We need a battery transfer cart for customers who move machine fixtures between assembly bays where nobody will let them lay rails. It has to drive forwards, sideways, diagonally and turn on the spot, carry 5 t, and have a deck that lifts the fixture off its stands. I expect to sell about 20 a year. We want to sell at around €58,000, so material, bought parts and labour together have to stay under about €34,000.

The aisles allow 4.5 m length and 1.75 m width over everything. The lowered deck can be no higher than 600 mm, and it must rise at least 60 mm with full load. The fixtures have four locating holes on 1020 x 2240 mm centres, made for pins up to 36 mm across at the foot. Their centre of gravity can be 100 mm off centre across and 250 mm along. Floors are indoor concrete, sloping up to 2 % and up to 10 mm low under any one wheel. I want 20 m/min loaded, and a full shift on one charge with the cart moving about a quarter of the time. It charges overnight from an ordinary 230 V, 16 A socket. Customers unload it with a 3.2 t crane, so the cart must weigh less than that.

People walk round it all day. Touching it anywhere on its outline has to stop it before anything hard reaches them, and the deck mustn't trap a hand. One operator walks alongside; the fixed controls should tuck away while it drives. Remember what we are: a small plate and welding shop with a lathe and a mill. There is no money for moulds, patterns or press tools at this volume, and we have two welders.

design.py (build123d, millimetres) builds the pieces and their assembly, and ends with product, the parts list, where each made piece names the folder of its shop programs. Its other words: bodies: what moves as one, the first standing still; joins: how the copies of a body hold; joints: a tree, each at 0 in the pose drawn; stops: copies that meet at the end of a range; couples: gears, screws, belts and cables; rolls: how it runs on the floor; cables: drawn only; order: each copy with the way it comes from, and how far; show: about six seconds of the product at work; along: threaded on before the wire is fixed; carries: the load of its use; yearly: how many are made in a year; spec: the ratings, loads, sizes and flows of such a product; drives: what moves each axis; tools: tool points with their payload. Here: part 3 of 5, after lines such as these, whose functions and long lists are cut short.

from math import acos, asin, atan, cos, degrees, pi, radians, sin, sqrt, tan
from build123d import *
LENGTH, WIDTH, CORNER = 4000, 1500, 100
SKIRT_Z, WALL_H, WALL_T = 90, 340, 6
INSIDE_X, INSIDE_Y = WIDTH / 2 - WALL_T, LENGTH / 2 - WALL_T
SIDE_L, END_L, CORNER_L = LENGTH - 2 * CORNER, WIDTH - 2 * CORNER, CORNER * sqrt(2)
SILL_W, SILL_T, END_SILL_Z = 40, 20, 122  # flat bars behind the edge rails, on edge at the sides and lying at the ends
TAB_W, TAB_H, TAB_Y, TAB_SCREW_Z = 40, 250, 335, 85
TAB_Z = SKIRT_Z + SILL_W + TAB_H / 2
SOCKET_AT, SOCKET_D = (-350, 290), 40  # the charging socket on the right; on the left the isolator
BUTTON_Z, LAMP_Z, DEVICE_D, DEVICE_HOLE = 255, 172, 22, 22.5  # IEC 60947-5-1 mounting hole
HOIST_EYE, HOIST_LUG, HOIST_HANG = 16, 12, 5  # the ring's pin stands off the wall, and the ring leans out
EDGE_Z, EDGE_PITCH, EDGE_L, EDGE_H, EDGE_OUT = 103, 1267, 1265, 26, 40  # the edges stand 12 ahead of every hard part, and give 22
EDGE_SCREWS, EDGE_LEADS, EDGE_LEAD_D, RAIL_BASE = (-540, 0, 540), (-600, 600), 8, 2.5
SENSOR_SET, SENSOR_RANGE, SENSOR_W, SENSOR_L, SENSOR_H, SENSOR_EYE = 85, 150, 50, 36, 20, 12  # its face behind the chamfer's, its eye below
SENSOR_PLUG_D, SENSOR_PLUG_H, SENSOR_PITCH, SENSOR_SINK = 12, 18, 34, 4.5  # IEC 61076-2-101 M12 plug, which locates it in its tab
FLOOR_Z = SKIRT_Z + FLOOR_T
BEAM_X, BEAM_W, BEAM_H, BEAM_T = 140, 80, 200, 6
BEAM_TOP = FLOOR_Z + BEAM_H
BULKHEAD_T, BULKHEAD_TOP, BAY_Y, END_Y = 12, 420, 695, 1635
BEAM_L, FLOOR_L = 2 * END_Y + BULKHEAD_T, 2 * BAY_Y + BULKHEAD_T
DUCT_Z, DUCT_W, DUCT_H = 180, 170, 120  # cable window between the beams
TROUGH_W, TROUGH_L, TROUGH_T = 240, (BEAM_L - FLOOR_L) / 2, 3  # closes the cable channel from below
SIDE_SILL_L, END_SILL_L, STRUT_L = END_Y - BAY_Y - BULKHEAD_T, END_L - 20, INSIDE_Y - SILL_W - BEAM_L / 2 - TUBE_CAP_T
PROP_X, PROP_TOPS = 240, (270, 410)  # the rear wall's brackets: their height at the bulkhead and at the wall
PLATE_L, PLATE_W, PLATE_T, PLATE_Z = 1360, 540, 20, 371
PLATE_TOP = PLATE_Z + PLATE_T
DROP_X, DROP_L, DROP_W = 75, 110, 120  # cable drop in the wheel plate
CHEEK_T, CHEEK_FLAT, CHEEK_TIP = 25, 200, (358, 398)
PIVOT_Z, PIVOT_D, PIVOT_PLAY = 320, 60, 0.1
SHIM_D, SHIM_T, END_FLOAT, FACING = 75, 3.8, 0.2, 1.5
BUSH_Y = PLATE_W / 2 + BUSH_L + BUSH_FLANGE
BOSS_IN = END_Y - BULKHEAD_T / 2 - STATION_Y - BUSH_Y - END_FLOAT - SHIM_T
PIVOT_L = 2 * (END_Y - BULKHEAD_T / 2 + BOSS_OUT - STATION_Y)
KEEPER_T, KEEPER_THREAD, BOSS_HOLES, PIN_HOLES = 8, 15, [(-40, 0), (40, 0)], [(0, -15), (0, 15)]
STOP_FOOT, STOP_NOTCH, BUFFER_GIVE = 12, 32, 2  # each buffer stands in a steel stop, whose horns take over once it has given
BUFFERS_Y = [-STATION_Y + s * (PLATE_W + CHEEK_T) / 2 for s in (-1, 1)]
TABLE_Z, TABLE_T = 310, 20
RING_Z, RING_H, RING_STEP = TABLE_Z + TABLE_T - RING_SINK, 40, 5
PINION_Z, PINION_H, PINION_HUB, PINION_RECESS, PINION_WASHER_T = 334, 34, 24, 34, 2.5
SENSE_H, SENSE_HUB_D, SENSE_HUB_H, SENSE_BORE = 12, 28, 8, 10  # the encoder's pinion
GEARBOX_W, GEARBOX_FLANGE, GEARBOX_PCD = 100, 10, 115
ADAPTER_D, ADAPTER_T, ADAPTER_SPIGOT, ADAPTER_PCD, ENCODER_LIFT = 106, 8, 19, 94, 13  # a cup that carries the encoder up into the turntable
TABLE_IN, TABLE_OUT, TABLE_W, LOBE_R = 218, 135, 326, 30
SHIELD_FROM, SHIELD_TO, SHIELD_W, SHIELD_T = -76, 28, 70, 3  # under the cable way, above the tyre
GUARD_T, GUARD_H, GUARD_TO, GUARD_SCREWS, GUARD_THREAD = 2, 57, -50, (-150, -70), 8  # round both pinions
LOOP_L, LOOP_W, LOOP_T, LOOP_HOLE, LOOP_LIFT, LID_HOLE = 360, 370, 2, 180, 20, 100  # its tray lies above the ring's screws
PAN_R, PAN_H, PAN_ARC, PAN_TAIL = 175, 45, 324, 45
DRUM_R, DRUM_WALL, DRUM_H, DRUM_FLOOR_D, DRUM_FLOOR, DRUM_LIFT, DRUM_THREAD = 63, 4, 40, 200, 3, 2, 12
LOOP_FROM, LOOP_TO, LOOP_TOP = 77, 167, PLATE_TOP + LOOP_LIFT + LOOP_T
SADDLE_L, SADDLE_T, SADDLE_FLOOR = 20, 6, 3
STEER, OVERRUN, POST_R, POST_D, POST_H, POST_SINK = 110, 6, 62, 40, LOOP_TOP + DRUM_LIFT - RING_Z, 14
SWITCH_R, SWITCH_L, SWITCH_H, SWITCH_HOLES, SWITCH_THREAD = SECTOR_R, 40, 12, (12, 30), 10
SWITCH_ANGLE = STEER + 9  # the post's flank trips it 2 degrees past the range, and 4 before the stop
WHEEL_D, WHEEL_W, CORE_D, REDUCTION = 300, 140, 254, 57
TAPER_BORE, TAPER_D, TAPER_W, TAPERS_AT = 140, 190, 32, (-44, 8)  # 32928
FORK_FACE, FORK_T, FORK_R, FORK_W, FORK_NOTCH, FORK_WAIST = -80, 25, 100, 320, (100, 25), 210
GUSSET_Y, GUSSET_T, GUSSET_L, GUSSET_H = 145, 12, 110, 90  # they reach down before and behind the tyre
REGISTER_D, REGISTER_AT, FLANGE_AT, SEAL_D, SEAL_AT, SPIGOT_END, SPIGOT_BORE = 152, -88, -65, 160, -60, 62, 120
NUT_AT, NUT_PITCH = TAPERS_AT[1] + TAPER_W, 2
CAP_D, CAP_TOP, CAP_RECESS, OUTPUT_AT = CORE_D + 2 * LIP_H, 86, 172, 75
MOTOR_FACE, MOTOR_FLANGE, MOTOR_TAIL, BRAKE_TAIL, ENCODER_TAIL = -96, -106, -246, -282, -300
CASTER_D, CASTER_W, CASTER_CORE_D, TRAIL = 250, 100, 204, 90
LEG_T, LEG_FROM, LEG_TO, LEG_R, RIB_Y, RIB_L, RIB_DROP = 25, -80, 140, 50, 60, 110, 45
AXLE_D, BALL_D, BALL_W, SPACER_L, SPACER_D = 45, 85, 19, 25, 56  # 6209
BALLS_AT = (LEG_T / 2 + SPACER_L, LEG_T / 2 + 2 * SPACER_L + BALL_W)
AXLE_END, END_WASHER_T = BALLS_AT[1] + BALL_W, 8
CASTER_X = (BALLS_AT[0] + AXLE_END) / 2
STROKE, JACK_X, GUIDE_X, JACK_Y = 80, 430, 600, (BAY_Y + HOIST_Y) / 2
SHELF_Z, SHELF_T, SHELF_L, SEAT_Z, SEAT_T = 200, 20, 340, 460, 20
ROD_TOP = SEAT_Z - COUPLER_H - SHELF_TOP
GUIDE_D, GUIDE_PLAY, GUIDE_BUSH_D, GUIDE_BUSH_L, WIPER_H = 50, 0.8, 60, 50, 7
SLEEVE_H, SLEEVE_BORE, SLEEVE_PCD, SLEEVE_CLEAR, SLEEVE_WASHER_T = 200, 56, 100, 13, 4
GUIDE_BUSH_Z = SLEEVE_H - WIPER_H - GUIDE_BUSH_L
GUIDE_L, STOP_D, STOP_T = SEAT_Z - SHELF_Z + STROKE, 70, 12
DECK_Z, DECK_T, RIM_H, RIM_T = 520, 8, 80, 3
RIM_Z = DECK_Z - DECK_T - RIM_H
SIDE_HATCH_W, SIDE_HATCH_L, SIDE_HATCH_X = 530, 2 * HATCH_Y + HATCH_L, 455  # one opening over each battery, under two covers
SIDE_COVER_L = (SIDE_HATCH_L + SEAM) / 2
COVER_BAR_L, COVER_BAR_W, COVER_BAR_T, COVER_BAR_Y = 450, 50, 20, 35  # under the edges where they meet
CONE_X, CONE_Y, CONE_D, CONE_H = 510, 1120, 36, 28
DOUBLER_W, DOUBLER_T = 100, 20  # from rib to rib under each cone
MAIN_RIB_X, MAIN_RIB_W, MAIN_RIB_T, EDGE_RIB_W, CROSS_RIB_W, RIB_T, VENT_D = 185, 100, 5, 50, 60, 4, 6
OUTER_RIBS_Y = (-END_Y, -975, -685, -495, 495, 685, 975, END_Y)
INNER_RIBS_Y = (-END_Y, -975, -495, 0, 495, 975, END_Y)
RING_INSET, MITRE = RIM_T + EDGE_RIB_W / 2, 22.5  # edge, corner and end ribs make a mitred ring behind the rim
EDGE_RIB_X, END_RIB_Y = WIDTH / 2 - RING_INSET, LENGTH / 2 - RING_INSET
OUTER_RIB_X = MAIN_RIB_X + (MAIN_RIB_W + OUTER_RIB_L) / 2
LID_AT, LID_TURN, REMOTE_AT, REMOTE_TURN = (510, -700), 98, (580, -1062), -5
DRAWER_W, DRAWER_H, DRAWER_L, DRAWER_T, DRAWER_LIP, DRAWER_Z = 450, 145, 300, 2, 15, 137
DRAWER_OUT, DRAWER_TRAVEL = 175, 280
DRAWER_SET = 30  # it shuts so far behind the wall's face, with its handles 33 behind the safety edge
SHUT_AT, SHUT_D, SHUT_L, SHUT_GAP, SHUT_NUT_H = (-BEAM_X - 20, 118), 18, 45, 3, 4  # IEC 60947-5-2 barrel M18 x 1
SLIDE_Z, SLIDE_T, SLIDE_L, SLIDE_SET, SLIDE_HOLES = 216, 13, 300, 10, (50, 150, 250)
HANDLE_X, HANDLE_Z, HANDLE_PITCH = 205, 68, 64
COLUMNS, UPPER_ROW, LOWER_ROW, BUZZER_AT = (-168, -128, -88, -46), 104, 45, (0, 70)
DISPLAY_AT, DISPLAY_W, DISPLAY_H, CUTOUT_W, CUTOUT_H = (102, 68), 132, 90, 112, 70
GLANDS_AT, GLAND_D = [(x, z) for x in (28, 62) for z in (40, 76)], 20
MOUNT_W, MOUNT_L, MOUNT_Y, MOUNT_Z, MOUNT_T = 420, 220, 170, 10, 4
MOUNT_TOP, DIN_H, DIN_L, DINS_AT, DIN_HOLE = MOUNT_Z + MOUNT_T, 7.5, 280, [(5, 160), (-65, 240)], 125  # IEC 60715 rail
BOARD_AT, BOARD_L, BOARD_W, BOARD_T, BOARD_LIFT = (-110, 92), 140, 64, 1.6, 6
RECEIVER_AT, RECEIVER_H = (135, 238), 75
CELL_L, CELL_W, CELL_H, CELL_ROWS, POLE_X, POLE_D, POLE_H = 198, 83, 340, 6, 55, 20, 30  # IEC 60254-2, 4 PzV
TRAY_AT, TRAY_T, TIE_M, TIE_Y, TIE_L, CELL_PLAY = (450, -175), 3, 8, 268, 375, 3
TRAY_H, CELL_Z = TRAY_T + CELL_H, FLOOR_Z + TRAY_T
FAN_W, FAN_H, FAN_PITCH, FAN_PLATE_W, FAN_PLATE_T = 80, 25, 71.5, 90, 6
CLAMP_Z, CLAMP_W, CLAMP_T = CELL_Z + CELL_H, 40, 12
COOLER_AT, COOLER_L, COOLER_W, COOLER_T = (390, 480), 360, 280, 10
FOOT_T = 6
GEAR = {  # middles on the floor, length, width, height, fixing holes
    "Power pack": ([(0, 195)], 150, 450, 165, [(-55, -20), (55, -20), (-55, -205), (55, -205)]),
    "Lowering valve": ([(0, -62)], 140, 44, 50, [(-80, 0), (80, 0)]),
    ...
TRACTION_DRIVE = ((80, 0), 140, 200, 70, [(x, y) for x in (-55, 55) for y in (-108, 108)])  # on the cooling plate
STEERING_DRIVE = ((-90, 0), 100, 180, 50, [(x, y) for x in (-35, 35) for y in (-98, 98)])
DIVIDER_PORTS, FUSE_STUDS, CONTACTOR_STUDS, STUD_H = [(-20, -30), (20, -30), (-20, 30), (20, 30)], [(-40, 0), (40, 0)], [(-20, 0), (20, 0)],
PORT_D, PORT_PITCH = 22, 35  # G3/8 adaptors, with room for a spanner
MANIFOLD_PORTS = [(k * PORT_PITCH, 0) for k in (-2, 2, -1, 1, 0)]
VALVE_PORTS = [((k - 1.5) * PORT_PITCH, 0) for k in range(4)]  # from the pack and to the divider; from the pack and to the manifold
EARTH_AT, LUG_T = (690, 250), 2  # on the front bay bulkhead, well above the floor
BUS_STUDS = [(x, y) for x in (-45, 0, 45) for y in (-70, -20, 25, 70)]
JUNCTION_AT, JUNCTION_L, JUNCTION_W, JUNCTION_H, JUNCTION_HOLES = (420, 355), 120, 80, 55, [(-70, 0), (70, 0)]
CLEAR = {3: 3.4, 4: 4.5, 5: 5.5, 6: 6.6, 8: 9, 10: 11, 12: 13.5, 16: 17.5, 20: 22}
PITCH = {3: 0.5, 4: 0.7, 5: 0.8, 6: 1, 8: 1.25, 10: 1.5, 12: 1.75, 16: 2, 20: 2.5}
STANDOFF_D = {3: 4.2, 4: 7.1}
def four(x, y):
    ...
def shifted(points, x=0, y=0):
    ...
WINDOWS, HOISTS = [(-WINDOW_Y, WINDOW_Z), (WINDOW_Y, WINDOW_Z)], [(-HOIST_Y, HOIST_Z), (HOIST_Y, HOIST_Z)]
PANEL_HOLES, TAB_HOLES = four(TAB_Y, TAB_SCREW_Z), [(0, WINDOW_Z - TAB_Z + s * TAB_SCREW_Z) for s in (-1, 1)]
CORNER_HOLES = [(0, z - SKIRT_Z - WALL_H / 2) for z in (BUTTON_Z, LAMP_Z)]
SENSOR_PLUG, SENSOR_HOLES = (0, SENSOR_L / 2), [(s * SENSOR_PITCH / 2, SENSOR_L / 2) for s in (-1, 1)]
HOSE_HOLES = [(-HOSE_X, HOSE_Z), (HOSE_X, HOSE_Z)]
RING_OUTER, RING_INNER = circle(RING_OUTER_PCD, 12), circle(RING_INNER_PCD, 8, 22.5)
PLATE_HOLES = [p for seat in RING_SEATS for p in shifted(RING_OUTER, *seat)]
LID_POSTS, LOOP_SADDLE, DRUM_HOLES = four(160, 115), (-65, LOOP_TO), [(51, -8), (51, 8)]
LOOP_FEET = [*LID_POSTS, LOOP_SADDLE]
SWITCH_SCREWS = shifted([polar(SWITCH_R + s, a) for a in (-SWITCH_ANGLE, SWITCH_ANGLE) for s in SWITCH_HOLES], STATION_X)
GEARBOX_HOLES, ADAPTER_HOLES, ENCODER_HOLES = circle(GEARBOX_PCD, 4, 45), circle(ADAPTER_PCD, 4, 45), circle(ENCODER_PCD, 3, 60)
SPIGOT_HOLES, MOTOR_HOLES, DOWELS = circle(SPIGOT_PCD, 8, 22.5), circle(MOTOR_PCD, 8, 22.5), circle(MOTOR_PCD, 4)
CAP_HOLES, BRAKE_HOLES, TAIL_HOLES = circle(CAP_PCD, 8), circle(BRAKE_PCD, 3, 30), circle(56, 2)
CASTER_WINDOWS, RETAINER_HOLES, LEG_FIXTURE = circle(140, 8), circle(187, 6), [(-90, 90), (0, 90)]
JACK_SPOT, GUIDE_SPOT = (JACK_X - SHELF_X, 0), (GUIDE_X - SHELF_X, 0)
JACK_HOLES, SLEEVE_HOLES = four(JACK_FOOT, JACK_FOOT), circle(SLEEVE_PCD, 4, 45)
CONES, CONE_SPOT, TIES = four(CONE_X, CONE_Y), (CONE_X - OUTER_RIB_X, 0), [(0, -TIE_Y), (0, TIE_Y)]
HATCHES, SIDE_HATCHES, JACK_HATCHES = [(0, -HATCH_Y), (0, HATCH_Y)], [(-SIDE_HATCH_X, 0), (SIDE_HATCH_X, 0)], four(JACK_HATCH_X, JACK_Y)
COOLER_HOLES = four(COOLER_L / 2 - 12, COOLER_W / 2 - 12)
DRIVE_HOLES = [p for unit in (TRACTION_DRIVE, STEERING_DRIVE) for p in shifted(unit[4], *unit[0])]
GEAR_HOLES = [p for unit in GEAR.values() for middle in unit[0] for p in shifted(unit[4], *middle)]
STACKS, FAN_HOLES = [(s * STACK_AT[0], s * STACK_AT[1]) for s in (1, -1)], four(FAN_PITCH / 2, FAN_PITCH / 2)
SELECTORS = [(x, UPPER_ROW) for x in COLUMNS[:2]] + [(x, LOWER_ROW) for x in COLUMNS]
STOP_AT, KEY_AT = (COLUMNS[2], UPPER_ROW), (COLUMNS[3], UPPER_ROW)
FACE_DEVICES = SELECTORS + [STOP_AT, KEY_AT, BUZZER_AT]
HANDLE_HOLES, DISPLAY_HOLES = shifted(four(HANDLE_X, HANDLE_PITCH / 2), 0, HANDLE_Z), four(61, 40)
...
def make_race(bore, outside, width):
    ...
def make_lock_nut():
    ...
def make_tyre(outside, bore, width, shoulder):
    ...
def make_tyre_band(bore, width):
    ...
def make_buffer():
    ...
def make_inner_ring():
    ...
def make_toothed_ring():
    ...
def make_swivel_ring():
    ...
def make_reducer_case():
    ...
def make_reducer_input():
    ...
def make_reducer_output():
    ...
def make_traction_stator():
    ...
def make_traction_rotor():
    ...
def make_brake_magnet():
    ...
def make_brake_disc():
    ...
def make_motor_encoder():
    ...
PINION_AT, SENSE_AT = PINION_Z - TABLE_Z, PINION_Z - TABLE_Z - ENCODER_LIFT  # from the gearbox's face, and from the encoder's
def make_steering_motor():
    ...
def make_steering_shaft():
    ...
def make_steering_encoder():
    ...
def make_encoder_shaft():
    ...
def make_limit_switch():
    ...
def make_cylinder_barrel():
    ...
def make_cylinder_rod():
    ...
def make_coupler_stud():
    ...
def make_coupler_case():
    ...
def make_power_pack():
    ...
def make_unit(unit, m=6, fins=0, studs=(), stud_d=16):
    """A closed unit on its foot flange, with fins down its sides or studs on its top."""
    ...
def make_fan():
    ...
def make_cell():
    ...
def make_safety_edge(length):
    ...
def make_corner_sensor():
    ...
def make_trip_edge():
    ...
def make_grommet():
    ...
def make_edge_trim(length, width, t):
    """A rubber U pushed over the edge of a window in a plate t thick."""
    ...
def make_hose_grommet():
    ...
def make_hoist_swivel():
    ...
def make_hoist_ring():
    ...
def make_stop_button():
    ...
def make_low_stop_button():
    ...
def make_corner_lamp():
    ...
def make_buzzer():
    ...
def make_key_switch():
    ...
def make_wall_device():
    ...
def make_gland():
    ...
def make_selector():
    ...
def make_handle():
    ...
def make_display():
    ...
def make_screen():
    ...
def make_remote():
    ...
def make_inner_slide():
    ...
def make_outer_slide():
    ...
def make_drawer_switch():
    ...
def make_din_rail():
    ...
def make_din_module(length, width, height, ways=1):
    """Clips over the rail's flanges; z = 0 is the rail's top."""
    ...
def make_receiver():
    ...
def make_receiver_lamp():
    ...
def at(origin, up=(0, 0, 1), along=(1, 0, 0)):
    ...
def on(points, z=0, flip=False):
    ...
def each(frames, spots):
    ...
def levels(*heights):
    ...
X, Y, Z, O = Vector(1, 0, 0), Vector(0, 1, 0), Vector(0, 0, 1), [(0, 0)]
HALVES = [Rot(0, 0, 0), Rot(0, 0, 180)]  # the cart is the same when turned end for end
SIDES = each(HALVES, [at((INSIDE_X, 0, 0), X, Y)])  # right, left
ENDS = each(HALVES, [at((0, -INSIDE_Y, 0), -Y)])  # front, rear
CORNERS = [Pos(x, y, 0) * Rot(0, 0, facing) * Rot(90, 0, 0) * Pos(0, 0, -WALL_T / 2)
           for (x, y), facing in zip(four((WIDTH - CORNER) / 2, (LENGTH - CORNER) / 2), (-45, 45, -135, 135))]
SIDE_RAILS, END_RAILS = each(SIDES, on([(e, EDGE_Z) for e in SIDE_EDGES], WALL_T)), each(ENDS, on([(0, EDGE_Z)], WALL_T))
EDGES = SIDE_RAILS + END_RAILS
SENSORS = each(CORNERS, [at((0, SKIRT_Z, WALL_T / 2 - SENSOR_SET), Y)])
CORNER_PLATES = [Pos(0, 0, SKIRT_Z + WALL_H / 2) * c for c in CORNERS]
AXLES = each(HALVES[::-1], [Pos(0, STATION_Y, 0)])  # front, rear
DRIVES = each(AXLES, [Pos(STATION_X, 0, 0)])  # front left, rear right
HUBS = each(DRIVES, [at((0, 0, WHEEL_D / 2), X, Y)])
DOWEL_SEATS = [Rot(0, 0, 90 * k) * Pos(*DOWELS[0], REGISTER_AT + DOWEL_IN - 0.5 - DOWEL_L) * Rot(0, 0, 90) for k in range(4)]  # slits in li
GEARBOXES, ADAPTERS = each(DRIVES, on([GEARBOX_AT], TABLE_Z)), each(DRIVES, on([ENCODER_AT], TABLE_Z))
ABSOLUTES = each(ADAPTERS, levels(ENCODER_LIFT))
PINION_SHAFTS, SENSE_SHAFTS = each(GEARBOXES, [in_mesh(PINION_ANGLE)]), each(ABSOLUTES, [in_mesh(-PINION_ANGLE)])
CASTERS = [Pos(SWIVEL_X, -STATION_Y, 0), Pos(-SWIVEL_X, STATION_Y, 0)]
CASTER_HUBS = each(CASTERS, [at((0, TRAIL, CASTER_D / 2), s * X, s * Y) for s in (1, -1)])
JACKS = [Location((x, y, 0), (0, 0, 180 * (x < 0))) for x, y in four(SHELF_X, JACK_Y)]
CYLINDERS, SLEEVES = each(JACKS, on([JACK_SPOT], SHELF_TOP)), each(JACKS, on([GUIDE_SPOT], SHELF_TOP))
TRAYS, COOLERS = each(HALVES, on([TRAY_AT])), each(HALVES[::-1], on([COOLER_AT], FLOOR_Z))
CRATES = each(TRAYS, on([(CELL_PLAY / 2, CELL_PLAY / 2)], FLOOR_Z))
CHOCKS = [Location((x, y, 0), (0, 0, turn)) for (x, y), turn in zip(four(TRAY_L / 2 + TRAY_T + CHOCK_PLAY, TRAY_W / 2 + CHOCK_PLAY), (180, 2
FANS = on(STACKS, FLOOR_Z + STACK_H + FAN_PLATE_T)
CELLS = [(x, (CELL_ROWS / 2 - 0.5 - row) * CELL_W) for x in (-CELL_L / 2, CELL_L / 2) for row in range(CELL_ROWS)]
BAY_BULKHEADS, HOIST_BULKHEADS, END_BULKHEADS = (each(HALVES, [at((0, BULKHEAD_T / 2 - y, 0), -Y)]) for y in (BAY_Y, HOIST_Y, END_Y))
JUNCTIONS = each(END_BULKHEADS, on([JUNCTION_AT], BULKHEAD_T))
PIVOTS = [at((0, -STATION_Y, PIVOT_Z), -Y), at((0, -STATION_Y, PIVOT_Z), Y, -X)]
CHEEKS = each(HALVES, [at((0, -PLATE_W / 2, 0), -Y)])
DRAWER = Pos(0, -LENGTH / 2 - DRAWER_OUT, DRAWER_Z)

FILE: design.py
FACE, BACK = DRAWER * at((0, 0, 0), -Y), DRAWER * at((0, DRAWER_L, 0), Y, -X)
INNER_SLIDES, OUTER_SLIDES = ([at((s * DRAWER_W / 2, SLIDE_SET - LENGTH / 2 - out, SLIDE_Z), s * X, Y) for s in (1, -1)] for out in (DRAWER_OUT, -DRAWER_SET))
SLIDE_SCREWS = [(s, 0) for s in SLIDE_HOLES]
GLANDS = [(-x, z) for x, z in GLANDS_AT]
MODULES = {  # rail, middle along the drawer's width, length, width, height, ways
    "Terminal row": (0, -28, 208, 68, 50, 40), "Interface relays": (0, 109, 60, 70, 62, 6),
    "Converter": (1, -160, 40, 84, 50, 1), "Controller": (1, -82, 100, 84, 85, 1), "Safety relay": (1, -8, 45, 84, 78, 1)}
RIB_Z, LID_Z = RIM_Z + RIM_H / 2, LOOP_TOP + PAN_H
SIDE_COVERS, COVER_BARS = four(SIDE_HATCH_X, (SIDE_HATCH_L - SIDE_COVER_L) / 2), four(OUTER_RIB_X, COVER_BAR_Y)

PLACES = {
    "Floor plate": levels(SKIRT_Z),
    "Main beam": [at((s * BEAM_X, 0, FLOOR_Z + BEAM_H / 2), Z, Y) for s in (1, -1)],
    "Beam cap": each(HALVES, [at((s * BEAM_X, -BEAM_L / 2, FLOOR_Z + BEAM_H / 2), -Y) for s in (1, -1)]),
    "Bay bulkhead": BAY_BULKHEADS, "Hoist bulkhead": HOIST_BULKHEADS, "End bulkhead": END_BULKHEADS,
    "Cable trough": each(HALVES, [Pos(0, -(FLOOR_L + TROUGH_L) / 2, FLOOR_Z - TROUGH_T)]),
    "Window trim": each(BAY_BULKHEADS + HOIST_BULKHEADS + END_BULKHEADS, on([(0, DUCT_Z)])),
    "Hose grommet": each(BAY_BULKHEADS, on(HOSE_HOLES)), "Drop trim": each(AXLES, on([(DROP_X, 0)], PLATE_Z)),
    "Jack shelf": each(JACKS, levels(SHELF_Z)),
    "Deck pad": on(four(JACK_X, BAY_Y) + four(JACK_X, END_Y), BULKHEAD_TOP),
    "Hoist boss": each(SIDES, on(HOISTS)),
    "Side wall": SIDES, "Front wall": ENDS[:1], "Rear wall": ENDS[1:], "Corner plate": CORNER_PLATES,
    "Side sill": each(SIDES, on([(s * (BAY_Y + END_Y) / 2, SKIRT_Z + SILL_W / 2) for s in (-1, 1)], -SILL_T / 2)),
    "End sill": each(HALVES, [Pos(0, SILL_W / 2 - INSIDE_Y, END_SILL_Z)]),
    "Sill strut": each(HALVES, [at((s * BEAM_X, SILL_W + STRUT_L / 2 - INSIDE_Y, END_SILL_Z), Z, Y) for s in (1, -1)]),
    "Rear bracket": [at((s * PROP_X - WALL_T / 2, BEAM_L / 2, 0), X, Y) for s in (1, -1)],
    "Panel tab": each(SIDES, on([(y + s * TAB_Y, TAB_Z) for y, _ in WINDOWS for s in (-1, 1)], -WALL_T)),
    "Side panel": each(SIDES, on(WINDOWS)),
    "Panel screw": each(each(SIDES, on(WINDOWS)), on(PANEL_HOLES, WALL_T)),
    "Drawer bracket": [at((s * (DRAWER_W / 2 + SLIDE_T), -INSIDE_Y, SLIDE_Z), s * X, Y) for s in (1, -1)],
    "Edge rail": SIDE_RAILS, "Safety edge": SIDE_RAILS, "End edge rail": END_RAILS, "End safety edge": END_RAILS,
    "Rail screw": each(EDGES, on([(x, 0) for x in EDGE_SCREWS], RAIL_BASE)),
    "Grommet": each(EDGES, on([(x, 0) for x in EDGE_LEADS])),
    "Sensor tab": SENSORS, "Corner sensor": SENSORS, "Sensor screw": each(SENSORS, on(SENSOR_HOLES, SENSOR_SINK - SENSOR_H, True)),
    "Hoist swivel": each(SIDES, on(HOISTS, WALL_T)),
    "Hoist ring": each(each(SIDES, on(HOISTS, WALL_T + HOIST_EYE)), [Rot(-HOIST_HANG, 0, 0)]),
    "Corner stop button": each(CORNER_PLATES, on(CORNER_HOLES[:1], WALL_T / 2)),
    "Corner lamp": each(CORNER_PLATES, on(CORNER_HOLES[1:], WALL_T / 2)),
    "Corner nut": each(CORNER_PLATES, on(CORNER_HOLES, -WALL_T / 2, True)),
    "Charging socket": each(SIDES[:1], on([SOCKET_AT], WALL_T)), "Isolator": each(SIDES[1:], on([SOCKET_AT], WALL_T)),
    "Wall nut": each(SIDES, on([SOCKET_AT], 0, True)),

    "Wheel plate": each(AXLES, levels(PLATE_Z)),
    "Rocker cheek": each(AXLES[:1], CHEEKS), "Axle cheek": each(AXLES[1:], CHEEKS),
    "Rocker boss": each(PIVOTS, levels(PLATE_W / 2)), "Rocker bush": each(PIVOTS, levels(PLATE_W / 2)),
    "Pivot boss": each(PIVOTS, levels(BUSH_Y + END_FLOAT + SHIM_T + BOSS_IN)), "Rocker shim": each(PIVOTS, levels(BUSH_Y + END_FLOAT)),
    "Rocker pin": PIVOTS[:1], "Keeper": each(PIVOTS[:1], levels(PIVOT_L / 2)),
    "Keeper screw": each(PIVOTS[:1], on(BOSS_HOLES + PIN_HOLES, PIVOT_L / 2 + KEEPER_T)),
    "Rocker stop": [at((s * BEAM_X, y + CHEEK_T / 2, BEAM_TOP), -Y) for s in (1, -1) for y in BUFFERS_Y],
    "Buffer": on([(s * BEAM_X, y) for s in (1, -1) for y in BUFFERS_Y], BEAM_TOP + STOP_FOOT),
    "Ring screw": each(AXLES, on(PLATE_HOLES, PLATE_TOP)),
    "Limit switch": each(DRIVES, [Rot(0, 0, a) * Pos(SWITCH_R, 0, PLATE_TOP) for a in (-SWITCH_ANGLE, SWITCH_ANGLE)]),
    "Switch screw": each(AXLES, on(SWITCH_SCREWS, PLATE_TOP + SWITCH_H)),
    "Tray spacer": each(DRIVES, on(LOOP_FEET, PLATE_TOP)), "Loop tray": each(DRIVES, levels(LOOP_TOP - LOOP_T)),
    "Loop wall": each(DRIVES, [at((0, PAN_R + LOOP_T, LOOP_TOP), -Y)]), "Loop lid": each(DRIVES, levels(LID_Z)),
    "Lid spacer": each(DRIVES, on(LID_POSTS, LOOP_TOP)), "Tray screw": each(DRIVES, on(LID_POSTS, LID_Z + LOOP_T)),
    "Cable saddle": each(DRIVES, on([LOOP_SADDLE], LOOP_TOP)), "Saddle screw": each(DRIVES, on([LOOP_SADDLE], LOOP_TOP + SADDLE_FLOOR)),
    "Cable drum": each(DRIVES, levels(LOOP_TOP + DRUM_LIFT)), "Drum screw": each(DRIVES, on(DRUM_HOLES, LOOP_TOP + DRUM_LIFT + DRUM_FLOOR)),

    "Turntable": each(DRIVES, levels(TABLE_Z)),
    "Fork cheek": each(HUBS, levels(FORK_FACE - FORK_T)),
    "Fork gusset": each(DRIVES, [at((FORK_FACE, s * GUSSET_Y + GUSSET_T / 2, TABLE_Z), -Y) for s in (-1, 1)]),
    "Cable shield": each(DRIVES, on([((SHIELD_FROM + SHIELD_TO) / 2, 0)], TABLE_Z - SHIELD_T)),
    "Pinion guard": each(DRIVES, [at((-TABLE_IN - GUARD_T, 0, TABLE_Z), X, Y)]),
    "Guard screw": each(DRIVES, [at((x, s * (TABLE_W / 2 + GUARD_T), TABLE_Z + TABLE_T / 2), s * Y) for x in GUARD_SCREWS for s in (-1, 1)]),
    "Stop post": each(DRIVES, on([(POST_R, 0)], RING_Z)),
    "Steering inner ring": each(DRIVES, levels(RING_Z)), "Steering toothed ring": each(DRIVES, levels(RING_Z + RING_STEP)),
    "Turntable screw": each(DRIVES, on(RING_INNER, RING_Z + RING_H - 13)),
    "Steering motor": GEARBOXES, "Steering shaft": PINION_SHAFTS,
    "Gearbox screw": each(GEARBOXES, on(GEARBOX_HOLES, -GEARBOX_FLANGE, True)),
    "Steering pinion": each(PINION_SHAFTS, levels(PINION_AT)),
    "Pinion washer": each(PINION_SHAFTS, levels(PINION_AT + PINION_HUB)),
    "Pinion screw": each(PINION_SHAFTS, levels(PINION_AT + PINION_HUB + PINION_WASHER_T)),
    "Encoder flange": ADAPTERS, "Flange screw": each(ADAPTERS, on(ADAPTER_HOLES, -ADAPTER_T, True)),
    "Steering encoder": ABSOLUTES, "Encoder shaft": SENSE_SHAFTS,
    "Steering encoder screw": each(ADAPTERS, on(ENCODER_HOLES, ADAPTER_SPIGOT)),
    "Encoder pinion": each(SENSE_SHAFTS, levels(SENSE_AT)),
    "Set screw": each(SENSE_SHAFTS, [at((SENSE_BORE / 2 - 1 + 10, 0, SENSE_AT + SENSE_H + SENSE_HUB_H / 2), X, Y)]),
    **{name: HUBS for name in ("Hub spigot", "Drive wheel core", "Drive tyre", "Drive tyre band", "Hub cap", "Hub plug", "Bearing spacer", "Reducer case",
                               "Reducer input", "Reducer output", "Traction stator", "Traction rotor", "Brake magnet", "Brake disc", "Motor encoder")},
    "Code wheel": each(HUBS, levels(ENCODER_TAIL + 4)),
    "Wheel bearing cone": each(HUBS, levels(*TAPERS_AT)), "Wheel bearing cup": each(HUBS, levels(*TAPERS_AT)),
    "Hub seal": each(HUBS, levels(SEAL_AT)), "Lock nut": each(HUBS, levels(NUT_AT)),
    "Spigot screw": each(HUBS, on(SPIGOT_HOLES, FORK_FACE - FORK_T, True)),
    "Hub cap screw": each(HUBS, on(CAP_HOLES, CAP_TOP)), "Reducer dowel": each(HUBS, DOWEL_SEATS),
    "Motor screw": each(HUBS, on(MOTOR_HOLES, MOTOR_FLANGE, True)), "Brake screw": each(HUBS, on(BRAKE_HOLES, BRAKE_TAIL, True)),
    "Motor encoder screw": each(HUBS, on(TAIL_HOLES, BRAKE_TAIL - 2, True)),

    "Caster plate": each(CASTERS, levels(TABLE_Z)), "Caster leg": each(CASTER_HUBS[::2], levels(-LEG_T / 2)),
    "Caster rib": each(CASTERS, [at((s * LEG_T / 2, RIB_Y + s * GUSSET_T / 2, TABLE_Z), -s * Y, s * X) for s in (1, -1)]),
    "Swivel inner ring": each(CASTERS, levels(RING_Z)), "Swivel outer ring": each(CASTERS, levels(RING_Z + RING_STEP)),
    "Swivel screw": each(CASTERS, on(RING_INNER, RING_Z + RING_H - 13)),
    "Caster axle": CASTER_HUBS[::2], "Caster spacer": each(CASTER_HUBS, levels(*[z - SPACER_L for z in BALLS_AT])),
    "Caster bearing inner": each(CASTER_HUBS, levels(*BALLS_AT)), "Caster bearing outer": each(CASTER_HUBS, levels(*BALLS_AT)),
    **{name: each(CASTER_HUBS, levels(CASTER_X)) for name in ("Caster wheel core", "Caster tyre", "Caster tyre band")},
    "Tyre retainer": each(CASTER_HUBS, levels(CASTER_X + CASTER_W / 2)),
    "Retainer screw": each(CASTER_HUBS, on(RETAINER_HOLES, CASTER_X + CASTER_W / 2 + RETAINER_T)),
    "Axle washer": each(CASTER_HUBS, levels(AXLE_END)), "Axle screw": each(CASTER_HUBS, levels(AXLE_END + END_WASHER_T)),

    "Cylinder barrel": CYLINDERS, "Cylinder rod": CYLINDERS, "Cylinder screw": each(CYLINDERS, on(JACK_HOLES, 20)),
    "Coupler stud": each(CYLINDERS, levels(ROD_TOP)), "Coupler case": each(CYLINDERS, levels(ROD_TOP)),
    "Guide sleeve": SLEEVES, "Guide bush": each(SLEEVES, levels(GUIDE_BUSH_Z)), "Post wiper": each(SLEEVES, levels(SLEEVE_H - WIPER_H)),
    "Sleeve washer": each(SLEEVES, on(SLEEVE_HOLES, -SHELF_T, True)), "Sleeve screw": each(SLEEVES, on(SLEEVE_HOLES, -SHELF_T - SLEEVE_WASHER_T, True)),
    "Guide post": each(JACKS, on([GUIDE_SPOT], SEAT_Z)), "Stop washer": each(JACKS, on([GUIDE_SPOT], SEAT_Z - GUIDE_L, True)),
    "Stop screw": each(JACKS, on([GUIDE_SPOT], SEAT_Z - GUIDE_L - STOP_T, True)),
    "Post screw": each(JACKS, on([GUIDE_SPOT], SEAT_Z + SEAT_T)), "Rod screw": each(JACKS, on([JACK_SPOT], SEAT_Z + SEAT_T)),

    "Deck plate": levels(DECK_Z - DECK_T),
    "Side rim": each(SIDES, on([(0, RIB_Z)], WALL_T - RIM_T / 2)), "End rim": each(ENDS, on([(0, RIB_Z)], WALL_T - RIM_T / 2)),
    "Corner rim": each(each(levels(RIB_Z), CORNERS), levels((WALL_T - RIM_T) / 2)),
    "Main rib": each(HALVES, [at((MAIN_RIB_X, 0, RIB_Z), Z, Y)]), "Edge rib": each(HALVES, [at((EDGE_RIB_X, 0, RIB_Z), Z, Y)]),
    "End rib": each(HALVES, [Pos(0, -END_RIB_Y, RIB_Z)]), "Trip edge": levels(RIM_Z),
    "Corner rib": each(each(levels(RIB_Z), CORNERS), [at((0, 0, WALL_T / 2 - RING_INSET), Y)]),
    "Outer rib": on([(s * OUTER_RIB_X, y) for s in (1, -1) for y in OUTER_RIBS_Y], RIB_Z), "Inner rib": on([(0, y) for y in INNER_RIBS_Y], RIB_Z),
    "Lift seat": each(JACKS, levels(SEAT_Z)),
    "Cone doubler": [Location((x, y, DECK_Z - DECK_T - DOUBLER_T / 2), (0, 0, 180 * (x < 0))) for x, y in four(OUTER_RIB_X, CONE_Y)],
    "Hatch cover": [Location((*LID_AT, DECK_Z), (0, 0, LID_TURN)), *on(HATCHES[1:], DECK_Z - DECK_T)],
    "Side cover": on(SIDE_COVERS, DECK_Z - DECK_T), "Cover bar": on(COVER_BARS, DECK_Z - DECK_T - COVER_BAR_T / 2), "Jack cover": on(JACK_HATCHES, DECK_Z - DECK_T),
    "Locating cone": on(CONES, DECK_Z), "Cone screw": on(CONES, DECK_Z - DECK_T - DOUBLER_T, True),
    "Remote": [Location((*REMOTE_AT, DECK_Z), (0, 0, REMOTE_TURN))],

    "Battery tray": CRATES, "Crate side": each(CRATES, [at((s * TRAY_L / 2, 0, 0), s * X, s * Y) for s in (1, -1)]), "Crate chock": each(CRATES, CHOCKS),
    "Vent stack": on(STACKS, FLOOR_Z), "Fan plate": each(FANS, levels(-FAN_PLATE_T)), "Fan": FANS, "Fan screw": each(FANS, on(FAN_HOLES, FAN_H)),
    "Cell packer": each(TRAYS, [at((CELL_L + CELL_PLAY, 0, FLOOR_Z + TRAY_H / 2), -X, Y), at((0, CELL_ROWS * CELL_W / 2 + CELL_PLAY, FLOOR_Z + TRAY_H / 2), -Y)]),
    "Battery cell": each(TRAYS, on(CELLS, CELL_Z)), "Battery clamp": each(TRAYS, levels(CLAMP_Z)),
    "Tie rod": each(TRAYS, on(TIES, SKIRT_Z + TIE_L)), "Tie nut": each(TRAYS, on(TIES, CLAMP_Z + CLAMP_T)),
    "Cooling plate": COOLERS, "Cooling plate screw": each(COOLERS, on(COOLER_HOLES, COOLER_T)),
    "Traction drive": each(COOLERS, on([TRACTION_DRIVE[0]], COOLER_T)), "Steering drive": each(COOLERS, on([STEERING_DRIVE[0]], COOLER_T)),
    "Drive screw": each(COOLERS, on(DRIVE_HOLES, COOLER_T + FOOT_T)),
    **{name: on(unit[0], FLOOR_Z) for name, unit in GEAR.items()},
    "Earth terminal": each(BAY_BULKHEADS[:1], on([EARTH_AT], 0, True)), "Earth screw": each(BAY_BULKHEADS[:1], on([EARTH_AT], -LUG_T, True)),
    "Junction box": JUNCTIONS, "Foot screw": on(GEAR_HOLES, FLOOR_Z + FOOT_T) + each(JUNCTIONS, on(JUNCTION_HOLES, FOOT_T)),

    "Drawer body": [DRAWER], "Drawer face": [FACE], "Drawer back": [BACK],
    "Inner slide": INNER_SLIDES, "Outer slide": OUTER_SLIDES,
    "Inner slide screw": each(INNER_SLIDES, on(SLIDE_SCREWS, -DRAWER_T, True)), "Outer slide screw": each(OUTER_SLIDES, on(SLIDE_SCREWS, SLIDE_T + WALL_T)),
    "Handle": each([FACE], on([(-HANDLE_X, HANDLE_Z), (HANDLE_X, HANDLE_Z)])), "Handle screw": each([FACE], on(HANDLE_HOLES, -DRAWER_T, True)),
    "Selector": each([FACE], on(SELECTORS)), "Drawer stop button": each([FACE], on([STOP_AT])),
    "Key switch": each([FACE], on([KEY_AT])), "Buzzer": each([FACE], on([BUZZER_AT])), "Face nut": each([FACE], on(FACE_DEVICES, -DRAWER_T, True)),
    "Display": each([FACE], on([DISPLAY_AT])), "Screen": each([FACE], on([DISPLAY_AT])),
    "Display screw": each([FACE], on(shifted(DISPLAY_HOLES, *DISPLAY_AT), -DRAWER_T, True)),
    "Gland": each([BACK], on(GLANDS)), "Gland nut": each([BACK], on(GLANDS, -DRAWER_T, True)),
    "Drawer switch": each([BACK], on([SHUT_AT])), "Drawer switch nut": each([BACK], on([SHUT_AT]) + on([SHUT_AT], -DRAWER_T, True)),
    "Plate standoff": each([DRAWER], on(MOUNT_HOLES)), "Mounting plate": each([DRAWER], levels(MOUNT_Z)),
    "Mounting screw": each([DRAWER], on(MOUNT_HOLES, MOUNT_TOP) + on(MOUNT_TAPS[4:], MOUNT_TOP + FOOT_T)),
    "DIN rail screw": each([DRAWER], on(MOUNT_TAPS[:4], MOUNT_TOP + 1)),
    "DIN rail": each([DRAWER], on(DINS_AT, MOUNT_TOP)),
    **{name: each([DRAWER], on([(x, DINS_AT[rail][1])], MOUNT_TOP + DIN_H)) for name, (rail, x, *_) in MODULES.items()},
    "Receiver": each([DRAWER], on([RECEIVER_AT], MOUNT_TOP)), "Receiver lamp": each([DRAWER], on(shifted([RECEIVER_AT], -26, -5), MOUNT_TOP + RECEIVER_H)),
    "Board standoff": each([DRAWER], on(shifted(BOARD_HOLES, *BOARD_AT), MOUNT_Z)),
    "Relay board": each([DRAWER], on([BOARD_AT], MOUNT_TOP + BOARD_LIFT)),
    "Board screw": each([DRAWER], on(shifted(BOARD_HOLES, *BOARD_AT), MOUNT_TOP + BOARD_LIFT + BOARD_T)),
}


def copies(name, piece):
    return [place * piece for place in PLACES[name]]


if __name__ == "__main__":
    assembly = Compound(children=[
        *copies("Floor plate", make_floor_plate()),  # Floor plate
        *copies("Main beam", make_main_beam()),  # Main beam
        *copies("Beam cap", make_beam_cap()),  # Beam cap
        *copies("Bay bulkhead", make_bay_bulkhead()),  # Bay bulkhead
        *copies("Hoist bulkhead", make_hoist_bulkhead()),  # Hoist bulkhead
        *copies("End bulkhead", make_end_bulkhead()),  # End bulkhead
        *copies("Cable trough", make_cable_trough()),  # Cable trough
        *copies("Window trim", make_edge_trim(DUCT_W, DUCT_H, BULKHEAD_T)),  # Window trim
        *copies("Drop trim", make_edge_trim(DROP_L, DROP_W, PLATE_T)),  # Drop trim
        *copies("Hose grommet", make_hose_grommet()),  # Hose grommet
        *copies("Jack shelf", make_jack_shelf()),  # Jack shelf
        *copies("Deck pad", make_deck_pad()),  # Deck pad
        *copies("Hoist boss", make_hoist_boss()),  # Hoist boss
        *copies("Side wall", make_side_wall()),  # Side wall
        *copies("Front wall", make_front_wall()),  # Front wall

        *copies("Rear wall", make_rear_wall()),  # Rear wall
        *copies("Corner plate", make_corner_plate()),  # Corner plate
        *copies("Side sill", make_side_sill()),  # Side sill
        *copies("End sill", make_end_sill()),  # End sill
        *copies("Sill strut", make_sill_strut()),  # Sill strut
        *copies("Rear bracket", make_rear_bracket()),  # Rear bracket
        *copies("Panel tab", make_panel_tab()),  # Panel tab
        *copies("Side panel", make_side_panel()),  # Side panel
        *copies("Panel screw", make_panel_screw()),  # Panel screw
        *copies("Drawer bracket", make_drawer_bracket()),  # Drawer bracket
        *copies("Edge rail", make_edge_rail()),  # Edge rail
        *copies("Safety edge", make_safety_edge(EDGE_L)),  # Safety edge
        *copies("End edge rail", make_end_edge_rail()),  # End edge rail
        *copies("End safety edge", make_safety_edge(END_L)),  # End safety edge
        *copies("Rail screw", make_button_screw(5, 8)),  # Rail screw
        *copies("Grommet", make_grommet()),  # Grommet
        *copies("Sensor tab", make_sensor_tab()),  # Sensor tab
        *copies("Corner sensor", make_corner_sensor()),  # Corner sensor
        *copies("Sensor screw", make_cap_screw(4, 20)),  # Sensor screw
        *copies("Hoist swivel", make_hoist_swivel()),  # Hoist swivel
        *copies("Hoist ring", make_hoist_ring()),  # Hoist ring
        *copies("Corner stop button", make_low_stop_button()),  # Corner stop button
        *copies("Corner lamp", make_corner_lamp()),  # Corner lamp
        *copies("Corner nut", make_nut(DEVICE_D, 27, 4)),  # Corner nut
        *copies("Charging socket", make_wall_device()),  # Charging socket
        *copies("Isolator", make_wall_device()),  # Isolator
        *copies("Wall nut", make_nut(SOCKET_D, 48, 6)),  # Wall nut
        *copies("Wheel plate", make_wheel_plate()),  # Wheel plate
        *copies("Rocker cheek", make_rocker_cheek()),  # Rocker cheek
        *copies("Axle cheek", make_axle_cheek()),  # Axle cheek
        *copies("Rocker boss", make_rocker_boss()),  # Rocker boss
        *copies("Rocker bush", make_rocker_bush()),  # Rocker bush
        *copies("Pivot boss", make_pivot_boss()),  # Pivot boss
        *copies("Rocker shim", make_ring(PIVOT_D, SHIM_D, SHIM_T)),  # Rocker shim
        *copies("Rocker pin", make_rocker_pin()),  # Rocker pin
        *copies("Keeper", make_keeper()),  # Keeper
        *copies("Keeper screw", make_cap_screw(8, 20)),  # Keeper screw
        *copies("Rocker stop", make_rocker_stop()),  # Rocker stop
        *copies("Buffer", make_buffer()),  # Buffer
        *copies("Ring screw", make_cap_screw(12, 40)),  # Ring screw
        *copies("Limit switch", make_limit_switch()),  # Limit switch
        *copies("Switch screw", make_cap_screw(4, 20)),  # Switch screw
        *copies("Tray spacer", make_ring(5.3, 12, LOOP_LIFT)),  # Tray spacer
        *copies("Loop tray", make_loop_tray()),  # Loop tray
        *copies("Loop wall", make_loop_wall()),  # Loop wall
        *copies("Loop lid", make_loop_lid()),  # Loop lid
        *copies("Lid spacer", make_ring(5.3, 12, PAN_H)),  # Lid spacer
        *copies("Tray screw", make_cap_screw(5, 80)),  # Tray screw
        *copies("Cable saddle", make_cable_saddle()),  # Cable saddle
        *copies("Saddle screw", make_button_screw(5, 35)),  # Saddle screw
        *copies("Cable drum", make_cable_drum()),  # Cable drum
        *copies("Drum screw", make_button_screw(5, 12)),  # Drum screw
        *copies("Turntable", make_turntable()),  # Turntable
        *copies("Fork cheek", make_fork_cheek()),  # Fork cheek
        *copies("Fork gusset", make_fork_gusset()),  # Fork gusset
        *copies("Stop post", make_stop_post()),  # Stop post
        *copies("Cable shield", make_cable_shield()),  # Cable shield
        *copies("Pinion guard", make_pinion_guard()),  # Pinion guard
        *copies("Guard screw", make_button_screw(5, 8)),  # Guard screw
        *copies("Steering inner ring", make_inner_ring()),  # Steering inner ring
        *copies("Steering toothed ring", make_toothed_ring()),  # Steering toothed ring
        *copies("Turntable screw", make_cap_screw(12, 45)),  # Turntable screw
        *copies("Steering motor", make_steering_motor()),  # Steering motor
        *copies("Steering shaft", make_steering_shaft()),  # Steering shaft
        *copies("Gearbox screw", make_cap_screw(8, 25)),  # Gearbox screw
        *copies("Steering pinion", make_steering_pinion()),  # Steering pinion
        *copies("Pinion washer", make_ring(10.5, 30, PINION_WASHER_T)),  # Pinion washer
        *copies("Pinion screw", make_button_screw(10, 20)),  # Pinion screw
        *copies("Encoder flange", make_encoder_flange()),  # Encoder flange
        *copies("Flange screw", make_cap_screw(6, 20)),  # Flange screw
        *copies("Steering encoder", make_steering_encoder()),  # Steering encoder
        *copies("Encoder shaft", make_encoder_shaft()),  # Encoder shaft
        *copies("Steering encoder screw", make_button_screw(4, 12)),  # Steering encoder screw
        *copies("Encoder pinion", make_encoder_pinion()),  # Encoder pinion
        *copies("Set screw", make_stud(4, 10)),  # Set screw
        *copies("Hub spigot", make_hub_spigot()),  # Hub spigot
        *copies("Drive wheel core", make_drive_wheel_core()),  # Drive wheel core
        *copies("Drive tyre", make_tyre(WHEEL_D, CORE_D, WHEEL_W, 8)),  # Drive tyre
        *copies("Drive tyre band", make_tyre_band(CORE_D, WHEEL_W)),  # Drive tyre band
        *copies("Bearing spacer", make_bearing_spacer()),  # Bearing spacer
        *copies("Hub cap", make_hub_cap()),  # Hub cap
        *copies("Hub plug", make_hub_plug()),  # Hub plug
        *copies("Reducer case", make_reducer_case()),  # Reducer case
        *copies("Reducer input", make_reducer_input()),  # Reducer input
        *copies("Reducer output", make_reducer_output()),  # Reducer output
        *copies("Traction stator", make_traction_stator()),  # Traction stator
        *copies("Traction rotor", make_traction_rotor()),  # Traction rotor
        *copies("Brake magnet", make_brake_magnet()),  # Brake magnet
        *copies("Brake disc", make_brake_disc()),  # Brake disc
        *copies("Motor encoder", make_motor_encoder()),  # Motor encoder
        *copies("Code wheel", make_ring(8, 30, 10)),  # Code wheel
        *copies("Wheel bearing cone", make_race(TAPER_BORE, 168, TAPER_W)),  # Wheel bearing cone
        *copies("Wheel bearing cup", make_race(168.6, TAPER_D, TAPER_W)),  # Wheel bearing cup
        *copies("Hub seal", make_ring(SEAL_D, TAPER_D, 15)),  # Hub seal
        *copies("Lock nut", make_lock_nut()),  # Lock nut
        *copies("Spigot screw", make_cap_screw(10, 40)),  # Spigot screw
        *copies("Hub cap screw", make_cap_screw(10, 30)),  # Hub cap screw
        *copies("Reducer dowel", make_dowel()),  # Reducer dowel
        *copies("Motor screw", make_cap_screw(6, 30)),  # Motor screw
        *copies("Brake screw", make_cap_screw(5, 45)),  # Brake screw
        *copies("Motor encoder screw", make_cap_screw(3, 8)),  # Motor encoder screw
        *copies("Caster plate", make_caster_plate()),  # Caster plate
        *copies("Caster leg", make_caster_leg()),  # Caster leg
        *copies("Caster rib", make_caster_rib()),  # Caster rib
        *copies("Swivel inner ring", make_inner_ring()),  # Swivel inner ring
        *copies("Swivel outer ring", make_swivel_ring()),  # Swivel outer ring
        *copies("Swivel screw", make_cap_screw(12, 45)),  # Swivel screw
        *copies("Caster axle", make_caster_axle()),  # Caster axle
        *copies("Caster spacer", make_caster_spacer()),  # Caster spacer
        *copies("Caster bearing inner", make_race(AXLE_D, 62, BALL_W)),  # Caster bearing inner
        *copies("Caster bearing outer", make_race(62.6, BALL_D, BALL_W)),  # Caster bearing outer
        *copies("Caster wheel core", make_caster_wheel_core()),  # Caster wheel core
        *copies("Caster tyre", make_tyre(CASTER_D, CASTER_CORE_D, CASTER_W, 12)),  # Caster tyre
        *copies("Caster tyre band", make_tyre_band(CASTER_CORE_D, CASTER_W)),  # Caster tyre band
        *copies("Tyre retainer", make_tyre_retainer()),  # Tyre retainer
        *copies("Retainer screw", make_button_screw(6, 12)),  # Retainer screw
        *copies("Axle washer", make_axle_washer()),  # Axle washer
        *copies("Axle screw", make_cap_screw(12, 30)),  # Axle screw
        *copies("Cylinder barrel", make_cylinder_barrel()),  # Cylinder barrel
        *copies("Cylinder rod", make_cylinder_rod()),  # Cylinder rod
        *copies("Cylinder screw", make_cap_screw(10, 35)),  # Cylinder screw
        *copies("Coupler stud", make_coupler_stud()),  # Coupler stud
        *copies("Coupler case", make_coupler_case()),  # Coupler case
        *copies("Guide sleeve", make_guide_sleeve()),  # Guide sleeve
        *copies("Guide bush", make_guide_bush()),  # Guide bush
        *copies("Post wiper", make_ring(GUIDE_D - GUIDE_PLAY, GUIDE_BUSH_D, WIPER_H)),  # Post wiper
        *copies("Sleeve washer", make_ring(10.5, 25, SLEEVE_WASHER_T)),  # Sleeve washer
        *copies("Sleeve screw", make_cap_screw(10, 40)),  # Sleeve screw
        *copies("Guide post", make_guide_post()),  # Guide post
        *copies("Stop washer", make_stop_washer()),  # Stop washer
        *copies("Stop screw", make_cap_screw(16, 35)),  # Stop screw
        *copies("Post screw", make_cap_screw(20, 50)),  # Post screw
        *copies("Rod screw", make_cap_screw(16, 40)),  # Rod screw
        *copies("Deck plate", make_deck_plate()),  # Deck plate
        *copies("Side rim", make_side_rim()),  # Side rim
        *copies("End rim", make_end_rim()),  # End rim
        *copies("Corner rim", make_corner_rim()),  # Corner rim
        *copies("Main rib", make_main_rib()),  # Main rib
        *copies("Edge rib", make_edge_rib()),  # Edge rib
        *copies("End rib", make_end_rib()),  # End rib
        *copies("Corner rib", make_corner_rib()),  # Corner rib
        *copies("Trip edge", make_trip_edge()),  # Trip edge
        *copies("Outer rib", make_outer_rib()),  # Outer rib
        *copies("Inner rib", make_inner_rib()),  # Inner rib
        *copies("Lift seat", make_lift_seat()),  # Lift seat
        *copies("Cone doubler", make_cone_doubler()),  # Cone doubler
        *copies("Hatch cover", make_hatch_cover()),  # Hatch cover
        *copies("Side cover", make_side_cover()),  # Side cover
        *copies("Cover bar", make_cover_bar()),  # Cover bar
        *copies("Jack cover", make_jack_cover()),  # Jack cover
        *copies("Locating cone", make_locating_cone()),  # Locating cone
        *copies("Cone screw", make_button_screw(10, 40)),  # Cone screw
        *copies("Remote", make_remote()),  # Remote
        *copies("Battery tray", make_battery_tray()),  # Battery tray
        *copies("Crate side", make_crate_side()),  # Crate side
        *copies("Crate chock", make_crate_chock()),  # Crate chock
        *copies("Cell packer", make_cell_packer()),  # Cell packer
        *copies("Battery cell", make_cell()),  # Battery cell
        *copies("Battery clamp", make_battery_clamp()),  # Battery clamp
        *copies("Tie rod", make_stud(TIE_M, TIE_L)),  # Tie rod
        *copies("Tie nut", make_nut(TIE_M, 13, 9.2)),  # Tie nut
        *copies("Vent stack", make_vent_stack()),  # Vent stack
        *copies("Fan plate", make_fan_plate()),  # Fan plate
        *copies("Fan", make_fan()),  # Fan
        *copies("Fan screw", make_cap_screw(4, 30)),  # Fan screw
        *copies("Cooling plate", make_cooling_plate()),  # Cooling plate
        *copies("Cooling plate screw", make_cap_screw(6, 16)),  # Cooling plate screw
        *copies("Traction drive", make_unit(TRACTION_DRIVE, 5, fins=5)),  # Traction drive
        *copies("Steering drive", make_unit(STEERING_DRIVE, 5, fins=3)),  # Steering drive
        *copies("Drive screw", make_cap_screw(5, 14)),  # Drive screw
        *copies("Power pack", make_power_pack()),  # Power pack
        *copies("Lowering valve", make_unit(GEAR["Lowering valve"], studs=VALVE_PORTS, stud_d=PORT_D)),  # Lowering valve
        *copies("Flow divider", make_unit(GEAR["Flow divider"], studs=DIVIDER_PORTS, stud_d=PORT_D)),  # Flow divider
        *copies("Return manifold", make_unit(GEAR["Return manifold"], studs=MANIFOLD_PORTS, stud_d=PORT_D)),  # Return manifold
        *copies("Terminal box", make_unit(GEAR["Terminal box"])),  # Terminal box
        *copies("Charger", make_unit(GEAR["Charger"], fins=8)),  # Charger
        *copies("Main fuse", make_unit(GEAR["Main fuse"], studs=FUSE_STUDS)),  # Main fuse
        *copies("Contactor", make_unit(GEAR["Contactor"], studs=CONTACTOR_STUDS)),  # Contactor
        *copies("Precharge resistor", make_unit(GEAR["Precharge resistor"])),  # Precharge resistor
        *copies("Distribution block", make_unit(GEAR["Distribution block"], studs=BUS_STUDS)),  # Distribution block
        *copies("Junction box", make_unit((JUNCTION_AT, JUNCTION_L, JUNCTION_W, JUNCTION_H, JUNCTION_HOLES))),  # Junction box
        *copies("Foot screw", make_cap_screw(6, 12)),  # Foot screw
        *copies("Earth terminal", make_ring(CLEAR[6], 14, LUG_T)),  # Earth terminal
        *copies("Earth screw", make_cap_screw(6, 12)),  # Earth screw
        *copies("Drawer body", make_drawer_body()),  # Drawer body
        *copies("Drawer face", make_drawer_face()),  # Drawer face
        *copies("Drawer back", make_drawer_back()),  # Drawer back
        *copies("Inner slide", make_inner_slide()),  # Inner slide
        *copies("Outer slide", make_outer_slide()),  # Outer slide
        *copies("Inner slide screw", make_button_screw(4, 6)),  # Inner slide screw
        *copies("Outer slide screw", make_button_screw(4, 10)),  # Outer slide screw
        *copies("Handle", make_handle()),  # Handle
        *copies("Handle screw", make_button_screw(4, 10)),  # Handle screw
        *copies("Selector", make_selector()),  # Selector
        *copies("Drawer stop button", make_stop_button()),  # Drawer stop button
        *copies("Key switch", make_key_switch()),  # Key switch
        *copies("Buzzer", make_buzzer()),  # Buzzer
        *copies("Face nut", make_nut(DEVICE_D, 27, 4)),  # Face nut
        *copies("Display", make_display()),  # Display
        *copies("Screen", make_screen()),  # Screen
        *copies("Display screw", make_button_screw(3, 6)),  # Display screw
        *copies("Gland", make_gland()),  # Gland
        *copies("Gland nut", make_nut(GLAND_D, 26, 5)),  # Gland nut
        *copies("Drawer switch", make_drawer_switch()),  # Drawer switch
        *copies("Drawer switch nut", make_nut(SHUT_D, 24, SHUT_NUT_H)),  # Drawer switch nut
        *copies("Plate standoff", make_ring(4, STANDOFF_D[4], MOUNT_Z)),  # Plate standoff
        *copies("Mounting plate", make_mounting_plate()),  # Mounting plate
        *copies("Mounting screw", make_button_screw(4, 10)),  # Mounting screw
        *copies("DIN rail", make_din_rail()),  # DIN rail
        *copies("DIN rail screw", make_button_screw(4, 6)),  # DIN rail screw
        *copies("Terminal row", make_din_module(*MODULES["Terminal row"][2:])),  # Terminal row
        *copies("Interface relays", make_din_module(*MODULES["Interface relays"][2:])),  # Interface relays
        *copies("Converter", make_din_module(*MODULES["Converter"][2:])),  # Converter
        *copies("Controller", make_din_module(*MODULES["Controller"][2:])),  # Controller
        *copies("Safety relay", make_din_module(*MODULES["Safety relay"][2:])),  # Safety relay
        *copies("Receiver", make_receiver()),  # Receiver
        *copies("Receiver lamp", make_receiver_lamp()),  # Receiver lamp
        *copies("Board standoff", make_ring(3, STANDOFF_D[3], MOUNT_T + BOARD_LIFT)),  # Board standoff
        *copies("Relay board", make_relay_board()),  # Relay board
        *copies("Board screw", make_button_screw(3, 6)),  # Board screw
    ])


# ---------------------------------------------------------------- the product
def names(piece, unit=0, of=1):
    """The copies of a piece; of several like units, those of one."""
    share = len(PLACES[piece]) // of
    return [f"{piece}-{k + 1}" for k in range(unit * share, (unit + 1) * share)]


def all_of(pieces, unit=0, of=1):
    return [copy for piece in pieces.split(", ") for copy in names(piece, unit, of)]


def place_of(copy):
    piece, _, number = copy.rpartition("-")
    return PLACES[piece][int(number) - 1]


def xyz(vector):
    return [round(v, 4) + 0 for v in vector]


def axis_of(place):
    return place.z_axis.direction


def made(material, finish, pieces):
    return {piece: {"folder": piece.lower().replace(" ", "_"), "material": material, "finish": finish} for piece in pieces.split(", ")}


def bought(name, finish, material, grams, threads=()):
    return {"bought": name, "finish": finish, "material": material, "grams": grams, **({"threads": list(threads)} if threads else {})}


def thread(m, z0, z1, points=O, male=False, pitch=None):
    return [{"male": male, "d": m, "pitch": pitch or PITCH[m], "from": [x, y, z0], "to": [x, y, z1]} for x, y in points]


S235, S355, C45, DC01 = "mild steel S235", "structural steel S355", "steel C45", "steel DC01"
YELLOW, CHASSIS, PALE, BLACK = "#f7bd08 paint", "#2b2c2f paint", "#d2d3d4 paint", "black plastic"
BARREL_THREAD, WALL_THREAD = thread(DEVICE_D, 0, -20, male=True, pitch=1), thread(SOCKET_D, 0, -20, male=True, pitch=1.5)
PANEL_NUT = bought("panel nut M22x1", "zinc steel", "steel", 8, thread(DEVICE_D, 0, 4, pitch=1))
STOP_BUTTON = bought("emergency stop button 22 mm, 2 NC, 24 V", "#c8281e plastic", "PA6", 60, BARREL_THREAD)
LOW_STOP_BUTTON = bought("emergency stop button 22 mm with a low head, 20 high, 4 of stroke, 2 NC, 24 V", "#c8281e plastic", "PA6", 60, BARREL_THREAD)
SAFETY_EDGE = "pressure-sensitive safety edge 26 x 34, 22 of overtravel, 4-wire, IP67"
SLEWING, SWIVEL = "sealed four-point slewing ring 330 x 170 x 45, 108 teeth m3, 140 kN", "sealed four-point slewing ring 320 x 170 x 45, 140 kN"
SERVO = "servo gear motor 48 V 400 W 3000 rpm with encoder and planetary gearbox 120:1, frame 100, 150 N m, 300 peak, 9 kN on tapered rollers, IP65"
ABSOLUTE = "multi-turn absolute encoder 58 mm 24 V CANopen, clamping flange, shaft 10 x 20"
REDUCER = "planetary reducer 57:1, 500 N m, 1000 peak, 1500 in an emergency stop, splined output, clamping hub"
MOTOR, BRAKE = "brushless motor 48 V 1.5 kW 1500 rpm 9.5 N m", "spring-applied brake 24 V 16 N m with release screws"
INCREMENTAL, TAPER, BALL = "incremental encoder 5 V 2500 lines", "tapered roller bearing 32928, 140 x 190 x 32", "ball bearing 6209-2RS, 45 x 85 x 19"
CYLINDER = ("double-acting hydraulic cylinder 63/40 x 90, 160 bar, with a vented pilot check valve 4.5:1 under the piston, "
            "a counterbalance valve 140 bar 4.5:1 on the rod side, two pressure sensors and a stroke sensor")
COUPLER = "self-aligning rod coupler M16, 3 degrees and 1.5 mm each way, 40 kN"
SLIDE, DISPLAY = "ball-bearing drawer slide 300 mm that locks in and out, 45 kg", "touch display 4.3 inch 24 V 4 W, with brass inserts"
TYRE, CASTER_TYRE = "polyurethane press-on tyre 300 x 140 on a steel band, 3300 kg", "polyurethane press-on tyre 250 x 100 on a steel band, 2000 kg"
HOIST, RECEIVER = "swivel hoist ring M20, 2 t", "radio receiver 24 V 3 W with two stop relays and pilot lamp"

PIECES = {
    **made(S235, YELLOW, "Side wall, Front wall, Rear wall, Corner plate, Side panel, Panel tab, Deck plate, Side rim, End rim, Corner rim, "
                         "Hatch cover, Side cover, Jack cover"),
    **made(S235, CHASSIS, "Floor plate, Cable trough, Beam cap, Deck pad, Drawer bracket, Rear bracket, Battery tray, Crate side, Crate chock, Cable shield, "
                          "Vent stack, Fan plate"),
    **made(S355, YELLOW, "Cover bar"),
    **made(S355, CHASSIS, "Main beam, Bay bulkhead, Hoist bulkhead, End bulkhead, Jack shelf, Hoist boss, Wheel plate, Rocker cheek, Axle cheek, Rocker boss, "
                          "Pivot boss, Turntable, Fork cheek, Fork gusset, Stop post, Caster plate, Caster leg, Caster rib, Main rib, Edge rib, Outer rib, "
                          "Inner rib, Lift seat, Cone doubler, Rocker stop, Battery clamp, End rib, Corner rib, Side sill, End sill, Sill strut"),
    **made(S355, "zinc steel", "Keeper, Axle washer, Stop washer, Caster spacer, Tyre retainer"),
    **made(C45, "blackened steel", "Hub spigot, Drive wheel core, Hub cap, Bearing spacer, Caster wheel core, Guide sleeve"),
    **made(C45, "zinc steel", "Locating cone"),
    **made("alloy steel 42CrMo4", "blackened steel", "Steering pinion, Caster axle"),
    **made("hardened shaft steel", "chrome", "Rocker pin, Guide post"),
    **made("acetal (POM)", "white plastic", "Encoder pinion"),
    **made("aluminium 6063-T6", "black anodised aluminium", "Edge rail"),
    **made("aluminium 6061-T6", "aluminium", "Cooling plate, Encoder flange"),
    **made(DC01, PALE, "Drawer body, Drawer face, Drawer back, Loop tray, Loop wall"),
    **made("PA12", BLACK, "Cable drum"),
    **made(S235, "zinc steel", "Mounting plate"),
    **made("galvanised steel DX51D", "zinc steel", "Pinion guard, Loop lid"),
    **made("FR4", "green", "Relay board"),
    **made("aluminium 6063-T6", "black anodised aluminium", "End edge rail"),
    **made(S235, CHASSIS, "Sensor tab"),
